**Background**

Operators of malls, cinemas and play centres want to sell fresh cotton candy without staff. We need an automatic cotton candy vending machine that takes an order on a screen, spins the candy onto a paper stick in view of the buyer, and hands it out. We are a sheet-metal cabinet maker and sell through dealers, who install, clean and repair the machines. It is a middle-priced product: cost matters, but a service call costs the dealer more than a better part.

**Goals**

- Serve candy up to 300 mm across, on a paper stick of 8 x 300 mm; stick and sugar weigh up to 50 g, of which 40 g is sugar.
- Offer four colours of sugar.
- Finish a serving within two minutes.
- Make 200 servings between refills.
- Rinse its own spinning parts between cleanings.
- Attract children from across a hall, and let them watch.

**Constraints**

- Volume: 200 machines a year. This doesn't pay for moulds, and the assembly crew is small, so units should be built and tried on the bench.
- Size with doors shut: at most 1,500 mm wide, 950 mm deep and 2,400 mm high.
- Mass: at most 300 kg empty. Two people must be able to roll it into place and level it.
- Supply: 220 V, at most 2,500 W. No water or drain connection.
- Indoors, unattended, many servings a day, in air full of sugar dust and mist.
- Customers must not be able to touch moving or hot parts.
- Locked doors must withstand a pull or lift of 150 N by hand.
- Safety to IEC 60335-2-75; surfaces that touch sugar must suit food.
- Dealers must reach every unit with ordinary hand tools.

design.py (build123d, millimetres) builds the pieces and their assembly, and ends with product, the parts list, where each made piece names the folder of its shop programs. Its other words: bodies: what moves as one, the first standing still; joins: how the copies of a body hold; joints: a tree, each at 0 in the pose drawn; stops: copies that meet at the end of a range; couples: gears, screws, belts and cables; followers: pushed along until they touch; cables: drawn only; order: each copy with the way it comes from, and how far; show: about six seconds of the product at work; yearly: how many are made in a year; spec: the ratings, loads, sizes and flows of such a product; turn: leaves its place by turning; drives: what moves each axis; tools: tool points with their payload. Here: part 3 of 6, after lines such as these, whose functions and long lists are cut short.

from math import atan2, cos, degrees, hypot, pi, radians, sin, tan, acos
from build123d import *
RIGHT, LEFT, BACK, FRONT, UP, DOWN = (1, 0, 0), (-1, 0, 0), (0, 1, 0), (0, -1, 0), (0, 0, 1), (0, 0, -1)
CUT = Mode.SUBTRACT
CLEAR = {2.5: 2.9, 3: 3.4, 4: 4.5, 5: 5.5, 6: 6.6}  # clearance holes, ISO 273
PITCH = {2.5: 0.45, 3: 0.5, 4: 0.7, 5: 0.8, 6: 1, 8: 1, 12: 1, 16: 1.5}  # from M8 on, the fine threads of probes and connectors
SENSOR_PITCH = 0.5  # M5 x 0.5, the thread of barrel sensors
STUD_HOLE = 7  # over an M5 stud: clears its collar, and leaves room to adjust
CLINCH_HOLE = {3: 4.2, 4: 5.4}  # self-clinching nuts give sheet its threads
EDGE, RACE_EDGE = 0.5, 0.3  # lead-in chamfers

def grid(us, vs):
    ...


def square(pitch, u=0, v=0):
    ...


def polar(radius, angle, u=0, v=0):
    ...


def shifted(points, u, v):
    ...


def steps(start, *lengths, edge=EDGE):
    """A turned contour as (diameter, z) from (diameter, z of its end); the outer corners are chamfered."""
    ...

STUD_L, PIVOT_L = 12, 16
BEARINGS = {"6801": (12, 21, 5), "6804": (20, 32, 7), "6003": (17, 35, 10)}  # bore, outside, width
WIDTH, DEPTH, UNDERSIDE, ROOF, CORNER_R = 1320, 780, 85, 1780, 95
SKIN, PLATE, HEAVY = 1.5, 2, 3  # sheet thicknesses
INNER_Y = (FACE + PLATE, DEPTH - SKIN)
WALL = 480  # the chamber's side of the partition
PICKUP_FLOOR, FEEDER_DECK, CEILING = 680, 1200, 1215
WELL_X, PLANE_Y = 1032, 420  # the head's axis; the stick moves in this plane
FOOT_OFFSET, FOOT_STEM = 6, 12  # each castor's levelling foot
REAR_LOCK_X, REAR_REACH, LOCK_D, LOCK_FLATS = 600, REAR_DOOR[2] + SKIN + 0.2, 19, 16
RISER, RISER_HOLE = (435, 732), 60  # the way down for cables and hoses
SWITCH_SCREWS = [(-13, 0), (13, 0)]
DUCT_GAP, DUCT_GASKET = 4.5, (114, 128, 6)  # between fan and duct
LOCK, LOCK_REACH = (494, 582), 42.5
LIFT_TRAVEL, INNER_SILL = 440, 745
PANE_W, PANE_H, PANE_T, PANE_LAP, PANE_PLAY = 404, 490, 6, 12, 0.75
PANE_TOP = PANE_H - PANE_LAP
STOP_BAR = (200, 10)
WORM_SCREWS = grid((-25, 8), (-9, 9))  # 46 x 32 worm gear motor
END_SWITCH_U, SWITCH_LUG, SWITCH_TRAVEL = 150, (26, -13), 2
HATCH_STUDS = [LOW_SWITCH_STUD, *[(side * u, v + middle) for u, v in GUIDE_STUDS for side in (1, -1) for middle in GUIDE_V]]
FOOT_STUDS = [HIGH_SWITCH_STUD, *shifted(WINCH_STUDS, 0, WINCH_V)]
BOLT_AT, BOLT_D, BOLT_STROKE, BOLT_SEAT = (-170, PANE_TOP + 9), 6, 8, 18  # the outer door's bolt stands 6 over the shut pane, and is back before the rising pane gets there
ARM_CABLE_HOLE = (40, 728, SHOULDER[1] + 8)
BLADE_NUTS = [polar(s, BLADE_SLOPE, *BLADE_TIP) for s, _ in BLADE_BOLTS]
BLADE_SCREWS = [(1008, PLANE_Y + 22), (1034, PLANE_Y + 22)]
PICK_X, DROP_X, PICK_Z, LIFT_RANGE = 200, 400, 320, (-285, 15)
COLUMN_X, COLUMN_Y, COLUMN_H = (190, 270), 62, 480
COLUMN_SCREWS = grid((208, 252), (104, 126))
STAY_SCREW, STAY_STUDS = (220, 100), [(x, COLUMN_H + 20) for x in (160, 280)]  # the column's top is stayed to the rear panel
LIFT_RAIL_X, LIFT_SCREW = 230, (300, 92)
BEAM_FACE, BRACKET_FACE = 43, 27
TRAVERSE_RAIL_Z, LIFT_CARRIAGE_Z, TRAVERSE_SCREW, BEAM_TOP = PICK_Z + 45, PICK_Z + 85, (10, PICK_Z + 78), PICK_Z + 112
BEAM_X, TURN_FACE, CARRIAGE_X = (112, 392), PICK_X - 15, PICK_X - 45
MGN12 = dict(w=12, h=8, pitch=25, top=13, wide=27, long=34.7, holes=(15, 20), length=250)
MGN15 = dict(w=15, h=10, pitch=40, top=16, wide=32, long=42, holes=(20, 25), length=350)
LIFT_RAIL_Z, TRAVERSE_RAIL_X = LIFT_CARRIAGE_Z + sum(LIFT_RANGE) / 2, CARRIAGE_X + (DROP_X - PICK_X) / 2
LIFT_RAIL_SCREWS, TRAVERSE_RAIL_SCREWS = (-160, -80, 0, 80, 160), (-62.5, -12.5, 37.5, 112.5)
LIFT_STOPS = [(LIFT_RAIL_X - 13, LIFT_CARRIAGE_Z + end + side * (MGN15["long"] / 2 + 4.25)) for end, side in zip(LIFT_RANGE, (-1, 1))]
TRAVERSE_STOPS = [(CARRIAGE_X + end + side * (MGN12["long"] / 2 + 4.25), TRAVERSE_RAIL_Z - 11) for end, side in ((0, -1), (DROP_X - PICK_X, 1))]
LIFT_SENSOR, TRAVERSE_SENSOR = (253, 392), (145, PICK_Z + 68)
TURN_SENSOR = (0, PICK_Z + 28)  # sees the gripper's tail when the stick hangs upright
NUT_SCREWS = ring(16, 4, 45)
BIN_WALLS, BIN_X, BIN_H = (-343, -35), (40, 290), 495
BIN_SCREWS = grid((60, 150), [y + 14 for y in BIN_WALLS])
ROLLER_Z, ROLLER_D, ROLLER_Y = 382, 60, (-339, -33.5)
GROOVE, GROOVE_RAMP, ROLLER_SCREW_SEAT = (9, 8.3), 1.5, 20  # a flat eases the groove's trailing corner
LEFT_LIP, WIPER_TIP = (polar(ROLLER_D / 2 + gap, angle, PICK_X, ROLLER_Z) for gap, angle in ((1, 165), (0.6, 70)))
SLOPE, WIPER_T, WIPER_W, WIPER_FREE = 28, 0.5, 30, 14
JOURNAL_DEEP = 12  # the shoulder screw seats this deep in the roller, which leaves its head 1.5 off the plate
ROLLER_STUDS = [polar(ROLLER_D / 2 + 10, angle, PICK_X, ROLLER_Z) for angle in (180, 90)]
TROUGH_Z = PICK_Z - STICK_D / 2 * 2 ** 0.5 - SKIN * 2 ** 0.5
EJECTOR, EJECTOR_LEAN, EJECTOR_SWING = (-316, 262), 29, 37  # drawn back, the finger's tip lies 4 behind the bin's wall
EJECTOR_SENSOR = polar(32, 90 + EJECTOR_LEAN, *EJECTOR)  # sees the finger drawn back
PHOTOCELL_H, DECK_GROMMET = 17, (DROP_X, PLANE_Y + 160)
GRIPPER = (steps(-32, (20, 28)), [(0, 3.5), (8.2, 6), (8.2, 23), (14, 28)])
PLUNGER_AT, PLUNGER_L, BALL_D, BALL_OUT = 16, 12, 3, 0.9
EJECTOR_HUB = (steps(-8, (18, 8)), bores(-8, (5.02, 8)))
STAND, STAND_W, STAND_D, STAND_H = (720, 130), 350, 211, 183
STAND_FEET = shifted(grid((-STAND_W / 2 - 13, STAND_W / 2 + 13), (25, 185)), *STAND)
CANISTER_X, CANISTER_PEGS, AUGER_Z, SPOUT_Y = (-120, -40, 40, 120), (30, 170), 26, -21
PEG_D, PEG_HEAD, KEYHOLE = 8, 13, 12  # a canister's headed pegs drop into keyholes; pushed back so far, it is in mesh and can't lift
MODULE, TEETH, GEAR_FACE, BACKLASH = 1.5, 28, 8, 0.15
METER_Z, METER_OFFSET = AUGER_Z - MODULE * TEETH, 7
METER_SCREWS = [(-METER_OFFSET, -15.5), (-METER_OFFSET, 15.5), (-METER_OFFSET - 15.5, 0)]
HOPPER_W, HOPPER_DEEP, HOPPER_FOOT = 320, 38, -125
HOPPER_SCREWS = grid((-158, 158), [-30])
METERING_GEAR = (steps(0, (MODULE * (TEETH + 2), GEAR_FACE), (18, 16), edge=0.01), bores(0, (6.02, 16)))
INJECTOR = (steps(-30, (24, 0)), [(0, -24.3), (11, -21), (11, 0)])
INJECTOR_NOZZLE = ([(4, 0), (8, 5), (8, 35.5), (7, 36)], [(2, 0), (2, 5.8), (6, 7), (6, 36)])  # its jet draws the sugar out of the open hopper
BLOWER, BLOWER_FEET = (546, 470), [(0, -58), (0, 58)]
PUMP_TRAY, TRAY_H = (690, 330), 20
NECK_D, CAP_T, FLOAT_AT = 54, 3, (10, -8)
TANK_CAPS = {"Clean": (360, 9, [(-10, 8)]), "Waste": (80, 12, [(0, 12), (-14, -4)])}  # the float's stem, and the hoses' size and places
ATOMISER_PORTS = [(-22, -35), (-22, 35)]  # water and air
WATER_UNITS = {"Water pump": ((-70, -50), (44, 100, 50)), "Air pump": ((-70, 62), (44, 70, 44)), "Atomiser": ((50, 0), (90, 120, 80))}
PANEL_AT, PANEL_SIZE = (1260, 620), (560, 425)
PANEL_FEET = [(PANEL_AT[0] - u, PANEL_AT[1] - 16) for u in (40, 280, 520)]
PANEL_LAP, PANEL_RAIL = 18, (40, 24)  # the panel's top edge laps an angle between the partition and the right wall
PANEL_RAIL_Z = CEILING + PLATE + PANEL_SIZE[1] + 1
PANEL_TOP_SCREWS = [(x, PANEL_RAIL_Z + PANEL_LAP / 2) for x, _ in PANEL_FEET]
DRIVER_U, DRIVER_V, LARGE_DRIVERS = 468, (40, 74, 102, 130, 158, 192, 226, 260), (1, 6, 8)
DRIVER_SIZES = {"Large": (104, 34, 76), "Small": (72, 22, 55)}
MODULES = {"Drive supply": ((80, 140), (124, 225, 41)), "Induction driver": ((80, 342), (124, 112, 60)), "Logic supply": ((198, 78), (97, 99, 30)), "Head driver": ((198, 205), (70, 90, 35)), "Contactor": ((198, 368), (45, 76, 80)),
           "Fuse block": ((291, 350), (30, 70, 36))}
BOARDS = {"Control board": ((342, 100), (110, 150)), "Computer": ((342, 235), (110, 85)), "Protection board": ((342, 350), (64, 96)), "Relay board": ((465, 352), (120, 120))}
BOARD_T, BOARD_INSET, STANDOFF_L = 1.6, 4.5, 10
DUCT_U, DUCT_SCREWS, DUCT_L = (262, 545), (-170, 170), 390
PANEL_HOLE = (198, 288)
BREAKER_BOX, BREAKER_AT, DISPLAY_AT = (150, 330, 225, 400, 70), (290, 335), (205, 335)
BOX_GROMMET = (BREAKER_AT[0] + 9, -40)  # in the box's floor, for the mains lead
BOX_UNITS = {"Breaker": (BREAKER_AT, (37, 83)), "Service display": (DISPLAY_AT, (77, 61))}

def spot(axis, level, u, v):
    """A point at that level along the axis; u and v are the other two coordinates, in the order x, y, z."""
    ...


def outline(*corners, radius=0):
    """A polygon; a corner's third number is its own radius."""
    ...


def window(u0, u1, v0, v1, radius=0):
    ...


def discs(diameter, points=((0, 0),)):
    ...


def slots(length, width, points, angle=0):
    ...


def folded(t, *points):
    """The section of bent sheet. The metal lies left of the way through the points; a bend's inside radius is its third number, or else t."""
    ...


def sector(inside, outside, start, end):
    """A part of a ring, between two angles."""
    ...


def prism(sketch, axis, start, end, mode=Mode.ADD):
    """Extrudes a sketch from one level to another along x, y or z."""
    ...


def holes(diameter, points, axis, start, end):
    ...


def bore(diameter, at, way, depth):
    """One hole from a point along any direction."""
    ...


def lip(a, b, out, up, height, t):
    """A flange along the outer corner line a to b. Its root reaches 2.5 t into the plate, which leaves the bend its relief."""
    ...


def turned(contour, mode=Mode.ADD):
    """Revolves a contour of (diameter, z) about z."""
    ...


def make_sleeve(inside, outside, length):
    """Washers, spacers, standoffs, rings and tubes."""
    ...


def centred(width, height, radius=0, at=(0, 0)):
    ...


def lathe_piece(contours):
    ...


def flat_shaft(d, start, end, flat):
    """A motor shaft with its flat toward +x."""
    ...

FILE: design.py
def make_blade_bracket():
    x, y = BLADE_SCREWS[0][0] - 10, PLANE_Y + 1
    with BuildPart() as bracket:
        prism(folded(HEAVY, (y + 34, CEILING), (y, CEILING), (y, 1146)), "x", x, x + 46)
        holes(CLEAR[4], BLADE_SCREWS, "z", CEILING - HEAVY, CEILING)
        holes(CLINCH_HOLE[4], BLADE_NUTS, "y", y, y + HEAVY)
    return bracket.part


# ---------------------------------------------------------------- stick feeder


def make_rail(size):
    """Along x, standing on z = 0."""
    count = int((size["length"] - 10) // size["pitch"]) + 1
    with BuildPart() as rail:
        prism(centred(size["length"], size["w"]), "z", 0, size["h"])
        for side in (1, -1):
            prism(centred(2, 1.6, at=(side * size["w"] / 2, 0.65 * size["h"])), "x", -size["length"] / 2, size["length"] / 2, CUT)
        with Locations((0, 0, size["h"])):
            with GridLocations(size["pitch"], 1, count, 1):
                CounterBoreHole(1.75, 3, 4.5)
    return rail.part


def carriage_holes(size, u=0, v=0):
    return shifted(grid(*[(-pitch / 2, pitch / 2) for pitch in size["holes"]]), u, v)


def make_carriage(size):
    with BuildPart() as carriage:
        prism(centred(size["long"], size["wide"]), "z", size["top"] / 4, size["top"])
        prism(centred(size["long"], size["w"] + 0.2), "z", 0, size["h"] + 0.1, CUT)
        for side in (1, -1):
            prism(centred(1.6, 1.4, at=(side * size["w"] / 2, 0.65 * size["h"])), "x", -size["long"] / 2, size["long"] / 2)  # the balls in their tracks
        holes(3, carriage_holes(size), "z", size["top"] - 4, size["top"])
    return carriage.part


def make_lead_nut():
    with BuildPart() as nut:
        turned([(10.2, -10), (10.2, 0), (22, 0), (22, 3.5), (10.2, 3.5), (10.2, 5)])
        holes(8.1, [(0, 0)], "z", -10, 5)
        holes(CLEAR[3], NUT_SCREWS, "z", 0, 3.5)
    return nut.part


def motor_seat(at, axis, start, end):
    holes(22.3, [at], axis, start, end)
    holes(CLEAR[3], square(31, *at), axis, start, end)


def nut_seat(at, axis, start, end):
    holes(10.5, [at], axis, start, end)
    holes(3, shifted(NUT_SCREWS, *at), axis, start, end)


def make_lift_column():
    (x0, x1), y, inset = COLUMN_X, COLUMN_Y, 2.5 * HEAVY
    right = LIFT_SCREW[0] + 25
    with BuildPart() as column:
        prism(outline((x0 + inset, inset), (x1 - inset, inset), (x1 - inset, COLUMN_H - 27, 3), (right, COLUMN_H - 27), (right, COLUMN_H - inset), (x0 + inset, COLUMN_H - inset)), "y", y, y + HEAVY)
        lip((x0, y, inset), (x0, y, COLUMN_H - inset), LEFT, BACK, 30, HEAVY)
        lip((x1, y, inset), (x1, y, COLUMN_H - 34), RIGHT, BACK, 30, HEAVY)
        lip((x0 + inset, y, 0), (x1 - inset, y, 0), DOWN, BACK, 76, HEAVY)
        lip((x0 + inset, y, COLUMN_H), (right, y, COLUMN_H), UP, BACK, 55, HEAVY)
        motor_seat(LIFT_SCREW, "z", COLUMN_H - HEAVY, COLUMN_H)
        holes(CLEAR[4], COLUMN_SCREWS, "z", 0, HEAVY)
        holes(3, [(LIFT_RAIL_X, LIFT_RAIL_Z + v) for v in LIFT_RAIL_SCREWS], "y", y, y + HEAVY)
        holes(5, LIFT_STOPS + [LIFT_SENSOR], "y", y, y + HEAVY)
        holes(CLINCH_HOLE[4], [STAY_SCREW], "z", COLUMN_H - HEAVY, COLUMN_H)
    return column.part

def make_column_stay():
    (x, y), (left, right), back = STAY_SCREW, (STAY_STUDS[0][0] - 10, STAY_STUDS[1][0] + 10), INNER_Y[1] - PLANE_Y
    root = back - 2.5 * PLATE
    with BuildPart() as stay:
        prism(outline((x - 15, y - 14, 6), (x + 15, y - 14, 6), (right, root - 20, 10), (right, root), (left, root), (left, root - 20, 10)), "z", COLUMN_H, COLUMN_H + PLATE)
        lip((left, back, COLUMN_H), (right, back, COLUMN_H), BACK, UP, 30, PLATE)
        prism(slots(9, CLEAR[4], [STAY_SCREW], 90), "z", COLUMN_H, COLUMN_H + PLATE, CUT)
        holes(8, STAY_STUDS, "y", back - PLATE, back)
    return stay.part


def make_sensor_bracket():
    with BuildPart() as bracket:
        prism(folded(PLATE, (0, PHOTOCELL_H + 9), (0, 0), (20, 0)), "y", -9, 9)
        holes(5, [(0, PHOTOCELL_H)], "x", 0, PLATE)
    return bracket.part


def make_traverse_beam():
    (x0, x1), y, inset = BEAM_X, BEAM_FACE, 2.5 * HEAVY
    with BuildPart() as beam:
        prism(window(x0 + inset, x1, PICK_Z + 24, BEAM_TOP - inset), "y", y, y + HEAVY)
        lip((x0, y + HEAVY, TRAVERSE_SCREW[1] - 24), (x0, y + HEAVY, TRAVERSE_SCREW[1] + 24), LEFT, FRONT, 60, HEAVY)
        lip((LIFT_SCREW[0] - 20, y, BEAM_TOP), (LIFT_SCREW[0] + 20, y, BEAM_TOP), UP, BACK, 65, HEAVY)
        motor_seat(TRAVERSE_SCREW, "x", x0, x0 + HEAVY)
        nut_seat(LIFT_SCREW, "z", BEAM_TOP - HEAVY, BEAM_TOP)
        holes(CLEAR[3], [(LIFT_RAIL_X + v, LIFT_CARRIAGE_Z + u) for u, v in carriage_holes(MGN15)], "y", y, y + HEAVY)
        holes(3, [(TRAVERSE_RAIL_X + u, TRAVERSE_RAIL_Z) for u in TRAVERSE_RAIL_SCREWS], "y", y, y + HEAVY)
        holes(5, TRAVERSE_STOPS + [TRAVERSE_SENSOR], "y", y, y + HEAVY)
    return beam.part


def make_turn_bracket():
    x, y = TURN_FACE + HEAVY, BRACKET_FACE + HEAVY
    with BuildPart() as bracket:
        prism(folded(HEAVY, (x, -24), (x, y), (CARRIAGE_X - 17, y)), "z", PICK_Z - 23, TRAVERSE_SCREW[1] + 16)
        motor_seat((0, PICK_Z), "x", TURN_FACE, x)
        nut_seat(TRAVERSE_SCREW, "x", TURN_FACE, x)
        holes(5, [TURN_SENSOR], "x", TURN_FACE, x)
        holes(CLEAR[3], carriage_holes(MGN12, CARRIAGE_X, TRAVERSE_RAIL_Z), "y", BRACKET_FACE, y)
    return bracket.part


def make_gripper():
    """z along the stick, the motor's shaft along x."""
    with BuildPart() as gripper:
        lathe_piece(GRIPPER)
        holes(5.02, [(0, 0)], "x", -10, 10)
        bore(4, (0, 0, 0), BACK, 10)
        bore(5, (0, 0, PLUNGER_AT), BACK, 10)
    return gripper.part


def make_ball_plunger():
    """The stick's end meets the ball at 30 degrees, and is held by 1.1 N, a quarter of the chuck's grip. Body and ball are one solid."""
    with BuildPart() as plunger:
        turned([(4, -PLUNGER_L), (5, EDGE - PLUNGER_L), (5, 0)])
        with Locations((0, 0, BALL_D / 2 - BALL_OUT - PLUNGER_L)):
            Sphere(BALL_D / 2)
        prism(centred(0.8, 5), "z", -0.9, 0, CUT)
    return plunger.part


def bin_wall(y):
    (x0, x1), x, top = BIN_X, PICK_X, PICK_Z + 2
    notch = top - TROUGH_Z
    prism(outline((x0, 5), (x + 30, 5), (x + 30, top, 3), (x + notch, top), (x, TROUGH_Z), (x - notch, top), (x - 16, top, 2), (x - 16, PICK_Z + 25, 3), (x + 30, PICK_Z + 25, 8), (x1, 430, 8), (x1, BIN_H, 4), (x0, BIN_H, 4)), "y", y, y + PLATE)
    lip((x0, y, 0), (x + 30, y, 0), DOWN, BACK, 24, PLATE)
    holes(CLEAR[4], BIN_SCREWS, "z", 0, PLATE)


def make_bin_front():
    y = BIN_WALLS[0]
    with BuildPart() as wall:
        bin_wall(y)
        prism(window(PICK_X - 3, PICK_X + 3, EJECTOR[1] + 36, PICK_Z, 1), "y", y, y + PLATE, CUT)  # the ejector's finger parks in it
        holes(11, [(PICK_X, ROLLER_Z)], "y", y, y + PLATE)
        holes(CLEAR[3], shifted(WORM_SCREWS, PICK_X, ROLLER_Z), "y", y, y + PLATE)
    return wall.part


def make_bin_back():
    y = BIN_WALLS[1]
    with BuildPart() as wall:
        bin_wall(y)
        holes(ROLLER_D + 2, [(PICK_X, ROLLER_Z)], "y", y, y + PLATE)
        holes(5, ROLLER_STUDS, "y", y, y + PLATE)
    return wall.part


def make_roller_plate():
    y = BIN_WALLS[1] + PLATE
    with BuildPart() as plate:
        prism(window(ROLLER_STUDS[0][0] - 8, PICK_X + ROLLER_D / 2 + 3, ROLLER_Z - ROLLER_D / 2 - 3, ROLLER_STUDS[1][1] + 8, 8), "y", y, y + PLATE)
        holes(6.3, [(PICK_X, ROLLER_Z)], "y", y, y + PLATE)
        holes(STUD_HOLE, ROLLER_STUDS, "y", y, y + PLATE)
    return plate.part


def slope_to(x, lip_at):
    """Where a slope from that lip reaches x."""
    return x, lip_at[1] + abs(x - lip_at[0]) * tan(radians(SLOPE))


def make_left_slope():
    x = BIN_X[0] + 6
    with BuildPart() as slope:
        prism(folded(SKIN, LEFT_LIP, slope_to(x, LEFT_LIP), (x, BIN_H - 4)), "y", BIN_WALLS[0] + PLATE, BIN_WALLS[1])
    return slope.part


def make_right_slope():
    x = BIN_X[1] - 6
    with BuildPart() as slope:
        prism(folded(SKIN, (x, BIN_H - 4), slope_to(x, WIPER_TIP), polar(WIPER_FREE, SLOPE, *WIPER_TIP)), "y", BIN_WALLS[0] + PLATE, BIN_WALLS[1])
    return slope.part


def make_stick_wiper():
    """Spot-welded on the right slope, with a feeler on the roller. It reaches under a second stick and lifts it off the groove."""
    with BuildPart() as wiper:
        prism(window(0, WIPER_W, BIN_WALLS[0] + PLATE + 1, BIN_WALLS[1] - 1), "z", 0, WIPER_T)
    return wiper.part


def make_roller_shroud():
    with BuildPart() as shroud:
        prism(sector(ROLLER_D / 2 + 1, ROLLER_D / 2 + 1 + SKIN, -68, 62), "y", BIN_WALLS[0] + PLATE, BIN_WALLS[1])
    return shroud.part


def make_stick_trough():
    with BuildPart() as trough:
        prism(folded(SKIN, (-12, 12), (0, 0), (12, 12)), "y", BIN_WALLS[0], BIN_WALLS[1] + PLATE)
        for ends in ((BIN_WALLS[0], EJECTOR[0] + 20), (BIN_WALLS[1] - PHOTOCELL_H - 6, BIN_WALLS[1] + PLATE)):  # for the ejector's finger
            prism(outline((0, 7), (-4.5, 2.5), (0, -2), (4.5, 2.5)), "y", *ends, CUT)
    return trough.part


def make_stick_roller():
    """z from its driven end; the groove takes one stick."""
    length = ROLLER_Y[1] - ROLLER_Y[0]
    with BuildPart() as roller:
        prism(discs(ROLLER_D), "z", 0, length)
        prism(window(-GROOVE[0] / 2, GROOVE[0] / 2, ROLLER_D / 2 - GROOVE[1], ROLLER_D), "z", 0, length, CUT)
        prism(window(0, ROLLER_D, ROLLER_D / 2 - GROOVE_RAMP, ROLLER_D), "z", 0, length, CUT)
        turned([(6.02, 0), (6.02, 12), (0, 13.8)], CUT)
        holes(6.02, [(0, 0)], "z", length - JOURNAL_DEEP, length)
        holes(5, [(0, 0)], "z", length - 24, length)
        bore(4, (0, 0, 5), RIGHT, ROLLER_SCREW_SEAT)
        bore(CLEAR[4], (ROLLER_SCREW_SEAT, 0, 5), RIGHT, ROLLER_D / 2)
    return roller.part


def make_ejector_bracket():
    y, z = EJECTOR
    with BuildPart() as bracket:
        prism(outline((BIN_WALLS[0] + PLATE, z - 24), (y + 24, z - 24, 4), (y + 24, z + 38, 4), (BIN_WALLS[0] + PLATE, z + 38)), "x", TURN_FACE, TURN_FACE + HEAVY)
        holes(5, [EJECTOR_SENSOR], "x", TURN_FACE, TURN_FACE + HEAVY)
        motor_seat(EJECTOR, "x", TURN_FACE, TURN_FACE + HEAVY)
    return bracket.part


def make_ejector_hub():
    with BuildPart() as hub:
        lathe_piece(EJECTOR_HUB)
        bore(4, (0, 0, 0), RIGHT, 9)
        bore(3.98, (0, 0, 0), LEFT, 9)
    return hub.part


# ---------------------------------------------------------------- sugar dispenser and water system


def meter_screws(x):
    return [(x + v, METER_Z + u) for u, v in METER_SCREWS]


def make_dispenser_stand():
    w, inset = STAND_W / 2, 2.5 * PLATE
    with BuildPart() as stand:
        prism(folded(PLATE, (w + 24, PLATE - STAND_H), (w, PLATE - STAND_H), (w, 0), (-w, 0), (-w, PLATE - STAND_H), (-w - 24, PLATE - STAND_H)), "y", inset, STAND_D - inset)
        lip((8 - w, 0, 0), (w - 8, 0, 0), FRONT, DOWN, 40, PLATE)
        lip((8 - w, STAND_D, 0), (w - 8, STAND_D, 0), BACK, DOWN, 48, PLATE)
        holes(CLEAR[4], shifted(STAND_FEET, -STAND[0], -STAND[1]), "z", -STAND_H, PLATE - STAND_H)
        pegs = grid(CANISTER_X, CANISTER_PEGS)
        prism(slots(KEYHOLE + PEG_D + 0.4, PEG_D + 0.4, shifted(pegs, 0, -KEYHOLE / 2), 90), "z", -PLATE, 0, CUT)
        holes(PEG_HEAD + 1, shifted(pegs, 0, -KEYHOLE), "z", -PLATE, 0)
        holes(CLINCH_HOLE[4], HOPPER_SCREWS, "y", 0, PLATE)
        holes(12.4, [(x, METER_Z) for x in CANISTER_X], "y", STAND_D - PLATE, STAND_D)
        holes(CLEAR[3], [p for x in CANISTER_X for p in meter_screws(x)], "y", STAND_D - PLATE, STAND_D)
    return stand.part


def make_hopper_back():
    """Two thumb screws hold the hopper, which comes off for washing. This plate stands above the shelf and keeps the canisters in their keyholes."""
    w, ear = STAND_W / 2 - 5, HOPPER_SCREWS[0][1] - 12
    with BuildPart() as back:
        prism(outline((-w, 8), (-w, ear), (-24, HOPPER_FOOT - PLATE), (24, HOPPER_FOOT - PLATE), (w, ear), (w, 8), radius=3), "y", -PLATE, 0)
        holes(CLEAR[4], HOPPER_SCREWS, "y", -PLATE, 0)
    return back.part


def make_hopper_cheek():
    w = HOPPER_W / 2 + 4
    with BuildPart() as cheek:
        prism(outline((-w, -2), (-w, -10), (-20, HOPPER_FOOT - PLATE), (20, HOPPER_FOOT - PLATE), (w, -10), (w, -2), radius=3), "y", -PLATE, 0)
    return cheek.part


def make_hopper_chute():
    with BuildPart() as chute:
        prism(folded(PLATE, (HOPPER_W / 2, -8), (16, HOPPER_FOOT + PLATE), (-16, HOPPER_FOOT + PLATE), (-HOPPER_W / 2, -8)), "y", -PLATE - HOPPER_DEEP, -PLATE)
        holes(11, [(0, SPOUT_Y)], "z", HOPPER_FOOT, HOPPER_FOOT + PLATE)
    return chute.part


def make_injector():
    with BuildPart() as body:
        lathe_piece(INJECTOR)
        holes(8.1, [(0, -17)], "x", -12, 12)
    return body.part


def make_injector_stub():
    return make_sleeve(6, 8, 28)


def make_injector_nozzle():
    with BuildPart() as nozzle:
        lathe_piece(INJECTOR_NOZZLE)
    return nozzle.part


def make_canister():
    with BuildPart() as box:
        prism(outline((-20, 0, 6), (20, 0, 6), (38, 70, 30), (38, 290, 14), (-38, 290, 14), (-38, 70, 30)), "y", 0, STAND_D - 1)
        prism(outline((-18, 6, 12), (18, 6, 12), (36, 70, 30), (36, 288, 12), (-36, 288, 12), (-36, 70, 30)), "y", 2, STAND_D - 3, CUT)
        prism(discs(30, [(0, AUGER_Z)]), "y", SPOUT_Y - 15, 0)
        prism(discs(24, [(0, SPOUT_Y)]), "z", 1, AUGER_Z)
        prism(discs(48, [(0, 45)]), "z", 289, 300)
        prism(discs(PEG_D, [(0, y) for y in CANISTER_PEGS]), "z", -PLATE - 0.3, 0)
        prism(discs(PEG_HEAD, [(0, y) for y in CANISTER_PEGS]), "z", -PLATE - 2.8, -PLATE - 0.3)
        holes(25, [(0, AUGER_Z)], "y", SPOUT_Y - 13, 3)
        holes(20, [(0, SPOUT_Y)], "z", 0, AUGER_Z)
        holes(44, [(0, 45)], "z", 286, 300)
        holes(6.1, [(0, AUGER_Z)], "y", SPOUT_Y - 15, STAND_D)
    return box.part


def make_canister_cap():
    with BuildPart() as cap:
        turned([(54, 0), (54, 11), (52, 13)])
        holes(48, [(0, 0)], "z", 0, 10)
    return cap.part


def make_auger():
    """z toward the gear."""
    with BuildPart() as auger:
        flat_shaft(6, SPOUT_Y - 15, STAND_D + 19, 12)
        for z in range(-6, STAND_D - 10, 28):
            with Locations(Location((0, 0, z), (20, 0, 0))):
                Cylinder(11.5, 1.5)  # the flight
    return auger.part


def gear_teeth():
    pitch_r = MODULE * TEETH / 2
    base, root, tip = pitch_r * cos(radians(20)), pitch_r - 1.25 * MODULE, pitch_r + MODULE
    involute = lambda r: tan(acos(base / r)) - acos(base / r)
    half = lambda r: degrees((pi * MODULE / 2 - BACKLASH) / 2 / pitch_r + involute(pitch_r) - involute(r))
    flank = [(root, half(base) + 1.1), *[(r, half(r)) for r in (base, pitch_r, tip)]]
    with BuildSketch() as teeth:
        with BuildLine():
            for k in range(TEETH):
                mid = k * 360 / TEETH
                for side in (-1, 1):
                    points = [polar(r, mid + side * angle) for r, angle in flank]
                    Line(*points[:2])
                    ThreePointArc(*points[1:])
                RadiusArc(polar(tip, mid - flank[-1][1]), polar(tip, mid + flank[-1][1]), -tip)
                RadiusArc(polar(root, mid + flank[0][1]), polar(root, mid + 360 / TEETH - flank[0][1]), -root)
        make_face()
    return teeth.sketch


def make_metering_gear():
    with BuildPart() as gear:
        prism(gear_teeth(), "z", 0, GEAR_FACE)
        prism(discs(18), "z", GEAR_FACE, 16)
        turned(METERING_GEAR[1], CUT)
        bore(3, (0, 0, 12), RIGHT, 9)
    return gear.part


def make_metering_motor():
    with BuildPart() as motor:
        prism(discs(37, [(-METER_OFFSET, 0)]), "z", -27, 0)
        prism(discs(34, [(-METER_OFFSET, 0)]), "z", -58, -27)
        prism(discs(12), "z", 0, 4)
        holes(6.1, [(0, 0)], "z", -20, 4)
        holes(3, METER_SCREWS, "z", -5, 0)
    return motor.part


def make_metering_shaft():
    with BuildPart() as shaft:
        flat_shaft(6, -19.9, 21, 15)
    return shaft.part


def make_blower():
    with BuildPart() as blower:
        prism(slots(132, 30, [(0, 0)], 90), "z", 0, 4)
        turned([(96, 4), (96, 40), (52, 44), (52, 100)])
        prism(discs(8, [(-36, 24)]), "y", -70, 0)
        holes(CLEAR[4], BLOWER_FEET, "z", 0, 4)
    return blower.part


def pump_screws():
    return [p for at, size in WATER_UNITS.values() for p in ears(at, size)]


def make_pump_tray():
    with BuildPart() as tray:
        prism(folded(PLATE, (-150, 0), (-128, 0), (-128, TRAY_H - PLATE), (128, TRAY_H - PLATE), (128, 0), (150, 0)), "y", -125, 125)
        holes(CLINCH_HOLE[4], pump_screws(), "z", TRAY_H - PLATE, TRAY_H)
    return tray.part


def ears(at, size, across=False):
    """The two screws of a bought unit."""
    reach = size[not across] / 2 + 7
    return [(at[0] + side * reach * across, at[1] + side * reach * (not across)) for side in (-1, 1)]


def footed(size, across=False):
    prism(slots(size[not across] + 26, 14, [(0, 0)], 90 * (not across)), "z", 0, 4)
    holes(CLEAR[4], ears((0, 0), size, across), "z", 0, 4)


def make_pump(name):
    w, long, high = size = WATER_UNITS[name][1]
    with BuildPart() as pump:
        footed(size)
        prism(window(-w / 2, w / 2, -long / 2, -long / 10, 4), "z", 0, high)
        prism(discs(w - 6, [(0, high / 2)]), "y", -long / 10, long / 2)
        prism(discs(7, [(-10, -0.3 * long), (10, -0.3 * long)]), "z", high, high + 14)
    return pump.part


def make_atomiser():
    """Each rinse tops it up through its float valve, which holds 35 of water under 30 of air; the valve is drawn fixed."""
    w, long, high = size = WATER_UNITS["Atomiser"][1]
    with BuildPart() as pot:
        footed(size)
        prism(centred(w, long, 12), "z", 0, high)
        prism(centred(w - 6, long - 6, 9), "z", 12, high - 3, CUT)
        prism(discs(7), "z", high, high + 16)
        holes(5, [(0, 0)], "z", high - 3, high + 16)
        prism(discs(12, ATOMISER_PORTS[:1]), "z", high - 24, high - 3)
        prism(discs(28, ATOMISER_PORTS[:1]), "z", high - 46, high - 24)
        holes(8, ATOMISER_PORTS, "z", high - 6, high)
        holes(3, ATOMISER_PORTS[:1], "z", high - 14, high)
        bore(3, (*ATOMISER_PORTS[0], high - 12), RIGHT, 6)
    return pot.part


def make_supply_tee():
    """The pump's water comes in at the top; the branch takes it on to the head."""
    with BuildPart() as tee:
        turned([(8, -5), (8, 0), (14, 0), (14, 18), (7, 20), (7, 32)])
        prism(discs(7, [(0, 11)]), "y", -20, 0)
        holes(4, [(0, 0)], "z", -5, 32)
        holes(4, [(0, 11)], "y", -20, 0)
    return tee.part


def make_check_valve():
    with BuildPart() as valve:
        turned([(8, -5), (8, 0), (14, 0), (14, 18), (7, 20), (7, 32)])
        holes(3, [(0, 0)], "z", -5, 32)
    return valve.part


def make_tank(size):
    w, deep, high = size
    with BuildPart() as tank:
        prism(centred(w, deep, 30), "z", 0, high - 30)
        fillet(tank.edges().group_by(Axis.Z)[-1], 24)
        prism(discs(NECK_D), "z", high - 32, high)
        prism(outline((40, high - 34), (40, high - 4, 10), (w / 2 - 28, high - 4, 10), (w / 2 - 28, high - 34)), "y", -9, 9)
        holes(16, [(w / 4 + 6, high - 20)], "y", -9, 9)
        prism(centred(w - 5, deep - 5, 28), "z", 2.5, high - 54, CUT)
        prism(centred(w - 50, deep - 50, 6), "z", high - 54, high - 33, CUT)
        holes(48, [(0, 0)], "z", high - 34, high)
    return tank.part


def make_tank_cap(name):
    """About the neck's top. The clean can's float stops the machine before it runs dry, the waste can's before it overflows; the float is drawn fixed."""
    stem, hose, places = TANK_CAPS[name]
    with BuildPart() as cap:
        turned([(NECK_D + 6, -12), (NECK_D + 6, CAP_T - 1), (NECK_D + 4, CAP_T)])
        holes(NECK_D, [(0, 0)], "z", -12, 0)
        prism(discs(8, [FLOAT_AT]), "z", -stem, CAP_T + 6)
        prism(discs(20, [FLOAT_AT]), "z", 4 - stem, 24 - stem)
        holes(hose + 0.5, places, "z", 0, CAP_T)
    return cap.part


# ---------------------------------------------------------------- electrics


def board_holes(name, at=(0, 0)):
    w, h = BOARDS[name][1]
    return shifted(grid((BOARD_INSET - w / 2, w / 2 - BOARD_INSET), (BOARD_INSET - h / 2, h / 2 - BOARD_INSET)), *at)


def driver_kind(number):
    return "Large" if number in LARGE_DRIVERS else "Small"


def panel_screws():
    points = [p for k, v in enumerate(DRIVER_V, 1) for p in ears((DRIVER_U, v), DRIVER_SIZES[driver_kind(k)], True)]
    return points + [p for at, size in MODULES.values() for p in ears(at, size)] + grid(DUCT_U, [PANEL_SIZE[1] / 2 + v for v in DUCT_SCREWS])


def make_electrical_panel():
    (w, h), inset = PANEL_SIZE, 2.5 * PLATE
    with BuildPart() as panel:
        prism(outline((inset, inset), (w - inset, inset), (w - inset, h + PANEL_LAP, 4), (inset, h + PANEL_LAP, 4)), "z", -PLATE, 0)
        lip((inset, 0, 0), (w - inset, 0, 0), FRONT, DOWN, 28, PLATE)
        for x, out in ((0, LEFT), (w, RIGHT)):
            lip((x, inset, 0), (x, h, 0), out, DOWN, 28, PLATE)
        holes(CLEAR[4], [(PANEL_AT[0] - x, y - PANEL_AT[1]) for x, y in PANEL_FEET], "y", 0, PLATE)
        prism(slots(7, CLEAR[4], [(PANEL_AT[0] - x, z - CEILING - PLATE) for x, z in PANEL_TOP_SCREWS], 90), "z", -PLATE, 0, CUT)
        holes(CLINCH_HOLE[4], panel_screws(), "z", -PLATE, 0)
        holes(4.2, [p for name, (at, size) in BOARDS.items() for p in board_holes(name, at)], "z", -PLATE, 0)
        holes(ARM_CABLE_HOLE[0], [PANEL_HOLE], "z", -PLATE, 0)  # the breaker's wires
    return panel.part


def make_panel_rail():
    y, top = PANEL_AT[1] - PLATE, PANEL_RAIL_Z + PANEL_RAIL[1]
    with BuildPart() as rail:
        prism(folded(PLATE, (y, PANEL_RAIL_Z), (y, top), (y - PANEL_RAIL[0], top)), "x", WALL, WIDTH - SKIN)
        holes(CLINCH_HOLE[4], PANEL_TOP_SCREWS, "y", y - PLATE, y)
    return rail.part


def make_breaker_box():
    """Shut all round, as the breaker's incoming terminals are always live."""
    (u0, u1, v0, v1, deep), inset = BREAKER_BOX, 2.5 * PLATE
    z = -PLATE - deep
    with BuildPart() as box:
        prism(folded(PLATE, (u1 + 18, -PLATE), (u1, -PLATE), (u1, z + PLATE), (u0, z + PLATE), (u0, -PLATE), (u0 - 18, -PLATE)), "y", v0 + inset, v1 - inset)
        for v, out in ((v0, FRONT), (v1, BACK)):
            lip((u0 + inset, v, z), (u1 - inset, v, z), out, UP, deep - 1, PLATE)
        holes(12, [BOX_GROMMET], "y", v0, v0 + PLATE)
        for at, size in BOX_UNITS.values():
            prism(centred(*size, 1, at), "z", z, z + PLATE, CUT)
            holes(CLINCH_HOLE[4], ears(at, size), "z", z, z + PLATE)
    return box.part


def make_breaker():
    with BuildPart() as breaker:
        prism(centred(48, 110, 3), "z", 0, 4)
        prism(centred(36, 82), "z", -55, 0)
        prism(centred(36, 45, 1), "z", 4, 12)
        prism(window(-16, 16, -2, 8, 2), "z", 12, 22)
        holes(CLEAR[4], ears((0, 0), BOX_UNITS["Breaker"][1]), "z", 0, 4)
    return breaker.part


def make_service_display():
    with BuildPart() as display:
        prism(centred(90, 88, 4), "z", 0, 4)
        prism(centred(76, 60), "z", -24, 0)
        prism(centred(70, 52), "z", 3, 4, CUT)
        holes(CLEAR[4], ears((0, 0), BOX_UNITS["Service display"][1]), "z", 0, 4)
    return display.part


def make_driver(kind):
    w, thick, deep = size = DRIVER_SIZES[kind]
    with BuildPart() as driver:
        footed(size, True)
        prism(centred(w, thick), "z", 0, deep)
        prism(slots(6, 3, [(u, -thick / 2) for u in range(-30, 31, 6)], 90), "z", 4, deep, CUT)  # fins
    return driver.part


def make_driver_terminals(kind):
    w, thick, deep = DRIVER_SIZES[kind]
    with BuildPart() as terminals:
        prism(window(3 - w / 2, w / 2 - 3, -3, 9), "z", deep, deep + 12)
        prism(window(-11, 11, -3, 9), "z", deep + 4, deep + 12, CUT)  # setting switches
        holes(3, [(side * (w / 2 - 6 - 5 * k), 3) for side in (1, -1) for k in range(4)], "z", deep + 9, deep + 12)
    return terminals.part


def make_module(name):
    w, h, deep = size = MODULES[name][1]
    with BuildPart() as module:
        footed(size)
        prism(centred(w, h, 2), "z", 0, deep)
        prism(centred(w - 4, 9, at=(0, 7 - h / 2)), "z", deep - 12, deep, CUT)  # the terminals lie at the foot of this slot, out of a finger's reach
        prism(slots(w - 20, 3, [(0, v) for v in range(-12, h // 2 - 8, 12)]), "z", deep - 1, deep, CUT)
    return module.part


def make_wire_duct():
    with BuildPart() as duct:
        prism(centred(22, DUCT_L), "z", 0, 40)
        prism(centred(19, DUCT_L), "z", 4, 40, CUT)
        prism(slots(64, 8, [(v, 42) for v in range(-180, 181, 20)], 90), "x", -11, 11, CUT)
        holes(CLEAR[4], [(0, v) for v in DUCT_SCREWS], "z", 0, 4)
    return duct.part


def bare_board(name):
    prism(centred(*BOARDS[name][1], 3), "z", 0, BOARD_T)
    holes(3.2, board_holes(name), "z", 0, BOARD_T)


def make_control_board():
    with BuildPart() as board:
        bare_board("Control board")
    return board.part


def make_relay_board():
    with BuildPart() as board:
        bare_board("Relay board")
    return board.part


def make_protection_board():
    with BuildPart() as board:
        bare_board("Protection board")
    return board.part


def make_computer():
    with BuildPart() as computer:
        bare_board("Computer")
        for box, high in (((-20, 16, -16, 16), 9), ((24, 50, -22, 8), 4), ((-36, -22, 25, 42), 15), ((-16, -2, 25, 42), 15), ((6, 22, 22, 42), 13), ((-40, 30, -40, -34), 8)):
            prism(window(*box), "z", BOARD_T, BOARD_T + high)
    return computer.part


def arm_at(shoulder, elbow, wrist):
    return {"shoulder": shoulder, "elbow": elbow, "wrist": wrist}


# ---------------------------------------------------------------- the list of pieces, and where each copy goes
PIECES, PLACES, BODIES = {}, {}, {"frame": []}
JOINS, JOINTS, STOPS, COUPLES, FOLLOWERS, DRIVES, CABLES = [], [], [], [], [], [], []
PINK, BLUE, LIME, ANODISED = "#f29cbc", "#2fa9cc", "#c3e021 plastic", "#1d8fd0 anodised"
STEEL, STAINLESS, ALUMINIUM, ZINC = "steel DC01", "stainless steel 304", "aluminium 6061-T6", "zinc steel"


def made(material, finish, *names, folder=None, **more):
    for name in names:
        PIECES[name] = {"folder": folder or name.lower().replace(" ", "_"), "material": material, "finish": finish, **more}


def bought(name, article, material=None, finish=None, grams=None, **more):
    PIECES[name] = {key: value for key, value in dict(bought=article, material=material, finish=finish, grams=grams, **more).items() if value}


def tapped(d, points, start, end, axis="z", male=False, pitch=None):
    return [{"male": male, "d": d, "pitch": pitch or PITCH[d], "from": spot(axis, start, *p), "to": spot(axis, end, *p)} for p in points]


def barrel_thread(start, end):
    return tapped(5, [(0, 0)], start, end, male=True, pitch=SENSOR_PITCH)


def facing(at, way, across=None):
    """The place whose z points along way."""
    return Location(Plane(at, x_dir=across, z_dir=way))


def join(kind, first, *others):
    JOINS.extend([first, other, kind] for other in others)


def copies(piece, shape):
    return [place * shape for place in PLACES[piece]]


class Unit:
    """A sub-assembly: its frame in the machine, the body that it belongs to, and the steps in which it is built."""

    def __init__(self, name, frame=Location(), body="frame", steps=None, opening=None):
        self.name, self.frame, self.body, self.opening = name, frame, body, opening
        self.steps = [] if steps is None else steps

    def at(self, place, body=None):
        """The same sub-assembly, seen from another frame or body."""
        return Unit(self.name, self.frame * place, body or self.body, self.steps, self.opening)

    def through(self, x, z, out=-900):
        """The same again, for small pieces that come into the cabinet at x, z; None keeps a piece's own x or z."""
        return Unit(self.name, self.frame, self.body, self.steps, (x, z, out))

    def point(self, *at):
        return [round(v, 4) for v in (self.frame * Pos(*at)).position]

    def way(self, way):
        return [round(v, 6) for v in (self.frame * Pos(*way)).position - self.frame.position]

    def copy(self, piece, place=Location(), body=None):
        PLACES.setdefault(piece, []).append(self.frame * place)
        BODIES.setdefault(body or self.body, []).append(name := f"{piece}-{len(PLACES[piece])}")
        return name

    def step(self, names, way=UP, travel=40, path=None, **more):
        moves = [self.way(move) for move in path or [[travel * w for w in way]]]
        if self.opening:
            piece, number = names[0].rsplit("-", 1)
            at = sum(map(Vector, moves), PLACES[piece][int(number) - 1].position)
            x, z, out = self.opening
            moves += [[round((x or at.X) - at.X, 1), 0, round((z or at.Z) - at.Z, 1)]] * bool(x or z) + [[0, out, 0]]
        route = {"path": moves} if len(moves) > 1 else {"from": self.way(way), "travel": travel}
        self.steps.append({"put": names, **(route if self.steps and "in_place" not in more else {}), **more})
        return names

    def put(self, piece, place=Location(), way=UP, travel=40, body=None, **more):
        return self.step([self.copy(piece, place, body)], way, travel, **more)[0]

    def pattern(self, piece, points, axis, level, side, travel=30, **more):
        """Copies at the points of a face, which come from that side (1 or -1) along the axis."""
        way = spot(axis, side, 0, 0)
        names = [self.copy(piece, facing(spot(axis, level, *p), way)) for p in points]
        for batch in [[name] for name in names] if self.opening else [names]:
            self.step(batch, way, travel, **more)
        return names

    def screws(self, article, points, axis, level, side, travel=0):
        return self.pattern(screw(article), points, axis, level, side, travel or int(article.split("x")[1]) + 2)

    def set_screw(self, article, at, way):
        """All set screws go in with thread lock."""
        return self.put(screw(article), facing(at, way), way, 25)

    def studs(self, sheet, points, axis, level, side, length=10):
        """Self-clinching studs, pressed in flush from the sheet's face at that level."""
        names = [self.copy(f"Clinch stud M5x{length}", facing(spot(axis, level, *p), spot(axis, side, 0, 0))) for p in points]
        join("press", sheet, *self.step(names, spot(axis, -side, 0, 0), length + 2))

    def clinch(self, sheet, points, axis, level, side, size=4):
        """Self-clinching nuts, pressed into the sheet's face at that level."""
        join("press", sheet, *self.pattern(f"Clinch nut M{size}", points, axis, level, side, 10))

    def nutted(self, piece, way, *nuts, place=Location()):
        """Puts a sheet that has had its clinch nuts pressed in; each of nuts is as for clinch."""
        unit = Unit(piece.lower() + " with nuts", self.frame * place, self.body)
        sheet = unit.put(piece)
        for entry in nuts:
            unit.clinch(sheet, *entry)
        self.mount(unit, way)
        return sheet

    def weld_stud(self, sheet, place):
        join("weld", sheet, self.at(place).put("Weld stud", travel=20))

    def lug(self, place, piece="Earth lug", **more):
        """An eye on a weld stud's collar, which is masked for the coat; the nut's serrations lock it."""
        for name, level in ((piece, 0.8), ("Flange nut", 1.6)):
            self.at(place).put(name, Pos(0, 0, level), **more)

    def nuts(self, points, axis, level, side):
        return self.pattern("Flange nut", points, axis, level, side, STUD_L + 2)

    def sensors(self, piece, points, axis, face, side, back):
        """Barrel sensors, locked by a nut on the back of their plate."""
        self.pattern(piece, points, axis, face, side)
        self.pattern("Sensor nut", points, axis, back, -side)

    def bearing(self, size, z, way, turning):
        rings = [self.copy(f"Bearing {size} outer ring", Pos(0, 0, z)), self.copy(f"Bearing {size} inner ring", Pos(0, 0, z), turning)]
        return self.step(rings, way)

    def mount(self, unit, way=UP, travel=40, path=None, **more):
        if not self.steps:
            self.steps.extend(unit.steps)
            return
        self.steps.append({"group": unit.name, "steps": unit.steps})
        self.step(["@" + unit.name], way, travel, path, **more)

    def joint(self, name, at, axis, on=None, type="hinge", **more):
        JOINTS.append({"name": name, "type": type, "on": on or self.body, "moves": name, "at": self.point(*at), "axis": self.way(axis), **more})

def screw(article):
    name = {"ISO4762": "Cap screw", "ISO7380": "Button screw", "ISO10642": "Countersunk screw", "ISO4017": "Hexagon bolt", "ISO4026": "Set screw"}[article.split()[0]] + " " + article.split()[1]
    bought(name, article)
    return name


def drive(joint, by, rated, peak, speed):
    DRIVES.append({"joint": joint, "by": by, "rated": rated, "peak": peak, "speed": speed})


bought("Weld stud", f"weld stud M5 x {STUD_L}, ISO 13918 PT", "steel", "zinc steel", 2, threads=tapped(5, [(0, 0)], 0.8, STUD_L, male=True))
for length in (10, 15):
    bought(f"Clinch stud M5x{length}", f"STUD M5x{length}", finish=PINK + " paint")
for size in CLINCH_HOLE:
    bought(f"Clinch nut M{size}", f"CLINCH M{size}")
bought("Grommet", "rubber cable grommet for a 12 mm hole", "rubber", "black rubber", 0.8)
bought("Sensor nut", f"ISO4035 M5x{SENSOR_PITCH}")
bought("Stop nut", "ISO4035 M5")
bought("Flange nut", "serrated flange nut DIN 6923 M5", "steel", ZINC, 1.8, threads=tapped(5, [(0, 0)], 5, 0))
bought("Shoulder screw", f"socket-head pivot screw, shoulder 6 x {PIVOT_L}, thread M5", "steel", "blackened steel", 7, threads=tapped(5, [(0, 0)], -PIVOT_L, -25.5, male=True))
for size in BEARINGS:
    for half in ("inner", "outer"):
        bought(f"Bearing {size} {half} ring", f"BEARING {size}")
machine = Unit("machine")


# Cabinet: MIG stitch welds, ground where they show, then powder coated as one. The chamber floor's seams are welded tight all round
made(STEEL, PINK + " paint", "Base", "Left shell", "Right shell", "Front frame", "Rear panel", "Rear door", "Side pane frame")
made(STEEL, PINK + " paint", "Partition", "Pickup floor", "Feeder deck", "Riser cover", "Chamber floor", "Chamber ceiling", "Exhaust duct")
made("mild steel S235", PINK + " paint", "Castor beam", "Head rail", "Ceiling rail", "Shoulder pedestal", "Shoulder box", "Shoulder box end", "Funnel clip", "Pump tray", "Sensor bracket")
made("mild steel S235", PINK + " paint", "Hinge lug", "Lock keeper", "Door stop")
made("acrylic", "#dcb8ee plastic", "Side pane")
made(STAINLESS, STAINLESS, "Filter frame", "Access panel", "Socket plate")
made(STEEL, PINK + " paint", "Door dog")
# The castors' swivels and feet are drawn fixed
bought("Castor fork", "levelling castor, wheel 50 x 25, plate 73 x 73, 250 kg", "aluminium", "#ecebe6 paint", 380, threads=tapped(FOOT_STEM, [(FOOT_OFFSET, 0)], -41, -28, pitch=1.75))
bought("Castor wheel", PIECES["Castor fork"]["bought"], "nylon", "black plastic", 60)
bought("Castor foot", PIECES["Castor fork"]["bought"], "steel", "#2c2c2c plastic", 110, threads=tapped(FOOT_STEM, [(0, 0)], -42, -28, male=True, pitch=1.75))
for name in ("Front", "Rear"):
    bought(f"{name} interlock", f"door interlock switch 12 V 3 A, {name.lower()} plunger", "PA6", "black plastic", 25, threads=tapped(3, SWITCH_SCREWS, 0, -8))
bought("Mains inlet", "mains inlet IEC C20 with insulating shroud, 250 V 16 A", "PA6", "black plastic", 25)
bought("Fan frame", "fan with brushless motor, 120 x 38, 24 V 8 W", "PBT", "black plastic", 200)
bought("Fan impeller", PIECES["Fan frame"]["bought"], "PBT", "black plastic", 90)
bought("Duct gasket", "self-adhesive foam sealing ring {} x {} x {}".format(*DUCT_GASKET), "foam", "black rubber", 2)  # the duct presses it by a quarter
bought("Door gasket", "self-adhesive EPDM foam sealing strip 12 x 7", "foam", "black rubber", 25)
bought("Filter", "washable aluminium mesh filter 200 x 200 x 8", "aluminium", "dark grey paint", 160)
bought("Chamber lamp", "LED panel lamp 24 V 12 W, 260 x 260, IP65", "PC", "white plastic", 380)
bought("Filter spacer", "spacer sleeve 4.5 x 8 x 8", "stainless steel", STAINLESS, 2)
bought("Earth stud", "STUD M5x15")
bought("Earth lug", "earth lug, ring terminal M5", "copper", "tin", 1)
bought("Rope eye", "wire rope eyelet M5 for a 2 mm rope", "stainless steel", STAINLESS, 1)
bought("Lock washer", "serrated lock washer DIN 6798 M5", "spring steel", ZINC, 0.2)
bought("Floor drain", "flush floor drain 16 mm with hose tail", "stainless steel", STAINLESS, 9)
bought("Large bushing", f"nylon cable bushing {RISER_HOLE}", "PA6", "black plastic", 6)
bought("Small bushing", f"nylon cable bushing {ARM_CABLE_HOLE[0]}", "PA6", "black plastic", 3)
bought("Humidity sensor", "humidity sensor probe M5 x 0.5, 5 V", "stainless steel", STAINLESS, 3, threads=barrel_thread(12, -13))
bought("Stick sensor", "diffuse photocell M5 x 0.5, range 30 mm, 10 to 30 V NPN", "stainless steel", STAINLESS, 3, threads=barrel_thread(6, -19))
bought("Hinge pin half", "weld-on lift-off hinge 80 x 12", "steel", PINK + " paint", 42)
bought("Hinge socket half", PIECES["Hinge pin half"]["bought"], "steel", PINK + " paint", 30)
LOCK_THREAD = {"d": LOCK_D, "pitch": 1, "from": (0, 0, 0)}
bought("Cam lock barrel", "cam lock 19 x 18, double D, quarter turn", "zinc", "chrome", 30, threads=[{**LOCK_THREAD, "male": True, "to": (0, 0, -18)}])
bought("Cam lock plug", PIECES["Cam lock barrel"]["bought"], "zinc", "chrome", 20, threads=tapped(5, [(0, 0)], 0.2 - REAR_REACH - HEAVY, 8 - REAR_REACH))
bought("Lock nut", "panel nut M19 x 1", "steel", ZINC, 7, threads=[{**LOCK_THREAD, "male": False, "to": (0, 0, 4)}])
made("mild steel S235", ZINC, "Lock cam")
bought("Hinge pin", "ISO2338 6x20")
bought("Hinge washer", "NYLON M6")


made(STEEL, BLUE + " paint", "Left door")
made(STEEL, PINK + " paint", "Right door", "Window reveal", "Door catch", "Header", "Pane guide")
made(STEEL, BLUE + " paint", "Left door corner", folder="door_corner")
made(STEEL, PINK + " paint", "Right door corner", folder="door_corner")
made("mild steel S235", PINK + " paint", "Hinge leaf", "Winch foot")
bought("Lock case", "T-handle lock 34 x 86, double D, quarter turn", "zinc", "nickel", 160, threads=PIECES["Cam lock barrel"]["threads"])
bought("Lock handle", PIECES["Lock case"]["bought"], "zinc", "nickel", 200, threads=tapped(5, [(0, 0)], 0.2 - LOCK_REACH - HEAVY, 8 - LOCK_REACH))
bought("Window glass", "toughened glass 647 x 522 x 5", "glass", "clear", 4220)
bought("Screen case", "open-frame touchscreen 21.5 inch, 12 V 30 W", "steel", "black plastic", 4200)
bought("Screen display", PIECES["Screen case"]["bought"], "glass", "#a9e6ee plastic", 700)
bought("Speaker", "flange loudspeaker 78 mm with adhesive gasket, 8 ohm 5 W", "steel", "black paint", 120)
WHITE, DARK = "#f1efec", "#1c161c"
SIGNS = {"Surround": (WHITE, PINK), "Bezel": (WHITE, "#3fb8d8"), "Plaque": (WHITE, BLUE), "Heart": (DARK, "#e6d93c"), "Bee": (DARK, "#e3c53c"), "Star": (DARK, "#e9df62"), "Small candy": (DARK, "#ece4ee"),
         "Name plate": (DARK, "#e6c3e0"), "Left emblem": (DARK, "#ece8c6"), "Middle emblem": (DARK, "#efd0e8"), "Right emblem": (DARK, "#d3e8ee"), "Large candy": (DARK, "#ecdfec")}
for name, (base_colour, face_colour) in SIGNS.items():
    made("foam", base_colour + " plastic", name + " base")  # rigid foam board
    made("acrylic", face_colour + " plastic", name + " face")
made("foam", WHITE + " plastic", "Instruction base")
made("acrylic", "#45c0cc plastic", "Instruction panel")
made("acrylic", "white plastic", "Instruction frame", "Header panel")
made("acrylic", "#bfd2e8 plastic", "Header backing")
made("acrylic", "#5b8be0 plastic", "Window trim")
made("acrylic", "clear", "Lift pane")
made("mild steel S235", "#e6d93c paint", "Rope clamp")
made("galvanised steel DX51D", ZINC, "Winch bracket", "Bolt bracket")
made(ALUMINIUM, "aluminium", "Rope drum")
made("acetal (POM)", "white plastic", "Rope roller")
bought("Worm motor", "self-locking worm-geared DC motor JGY-370, 24 V 5 W, 60 rpm, 0.28 N m", "zinc alloy", "zinc alloy", 147, threads=tapped(3, WORM_SCREWS, 0, -5))
bought("Worm shaft", PIECES["Worm motor"]["bought"], "steel", "steel", 9)
bought("End switch", "limit switch with mounting lug, 24 V 1 A, changes over at 1 of 3 mm", "PA6", "black plastic", 6)
bought("Switch plunger", PIECES["End switch"]["bought"], "PA6", "red plastic", 0.2)
bought("Bolt solenoid", f"solenoid bolt with return spring, 24 V 6 W, stroke {BOLT_STROKE}", "steel", ZINC, 85)
bought("Door bolt", PIECES["Bolt solenoid"]["bought"], "steel", "ground steel", 18)
SWITCH_PLACES = [Pos(END_SWITCH_U, -PANE_LAP), Pos(END_SWITCH_U, PANE_TOP + LIFT_TRAVEL, PLATE) * Rot(0, 0, 180)]


def hatch_welds(hatch, wall):
    """What is pressed into and spot-welded to the wall that a lift door slides on."""
    hatch.studs(wall, HATCH_STUDS, "z", -SKIN, 1)
    bars = [hatch.put("Door stop", Pos(0, v), travel=20) for v in (-PANE_LAP - STOP_BAR[1] / 2, PANE_TOP + LIFT_TRAVEL + STOP_BAR[1] / 2)]
    pad = Unit(hatch.body + " winch foot", hatch.frame, hatch.body)
    foot = pad.put("Winch foot")
    pad.studs(foot, FOOT_STUDS, "z", 0, 1)
    hatch.mount(pad)
    join("weld", wall, foot, *bars)
    return bars
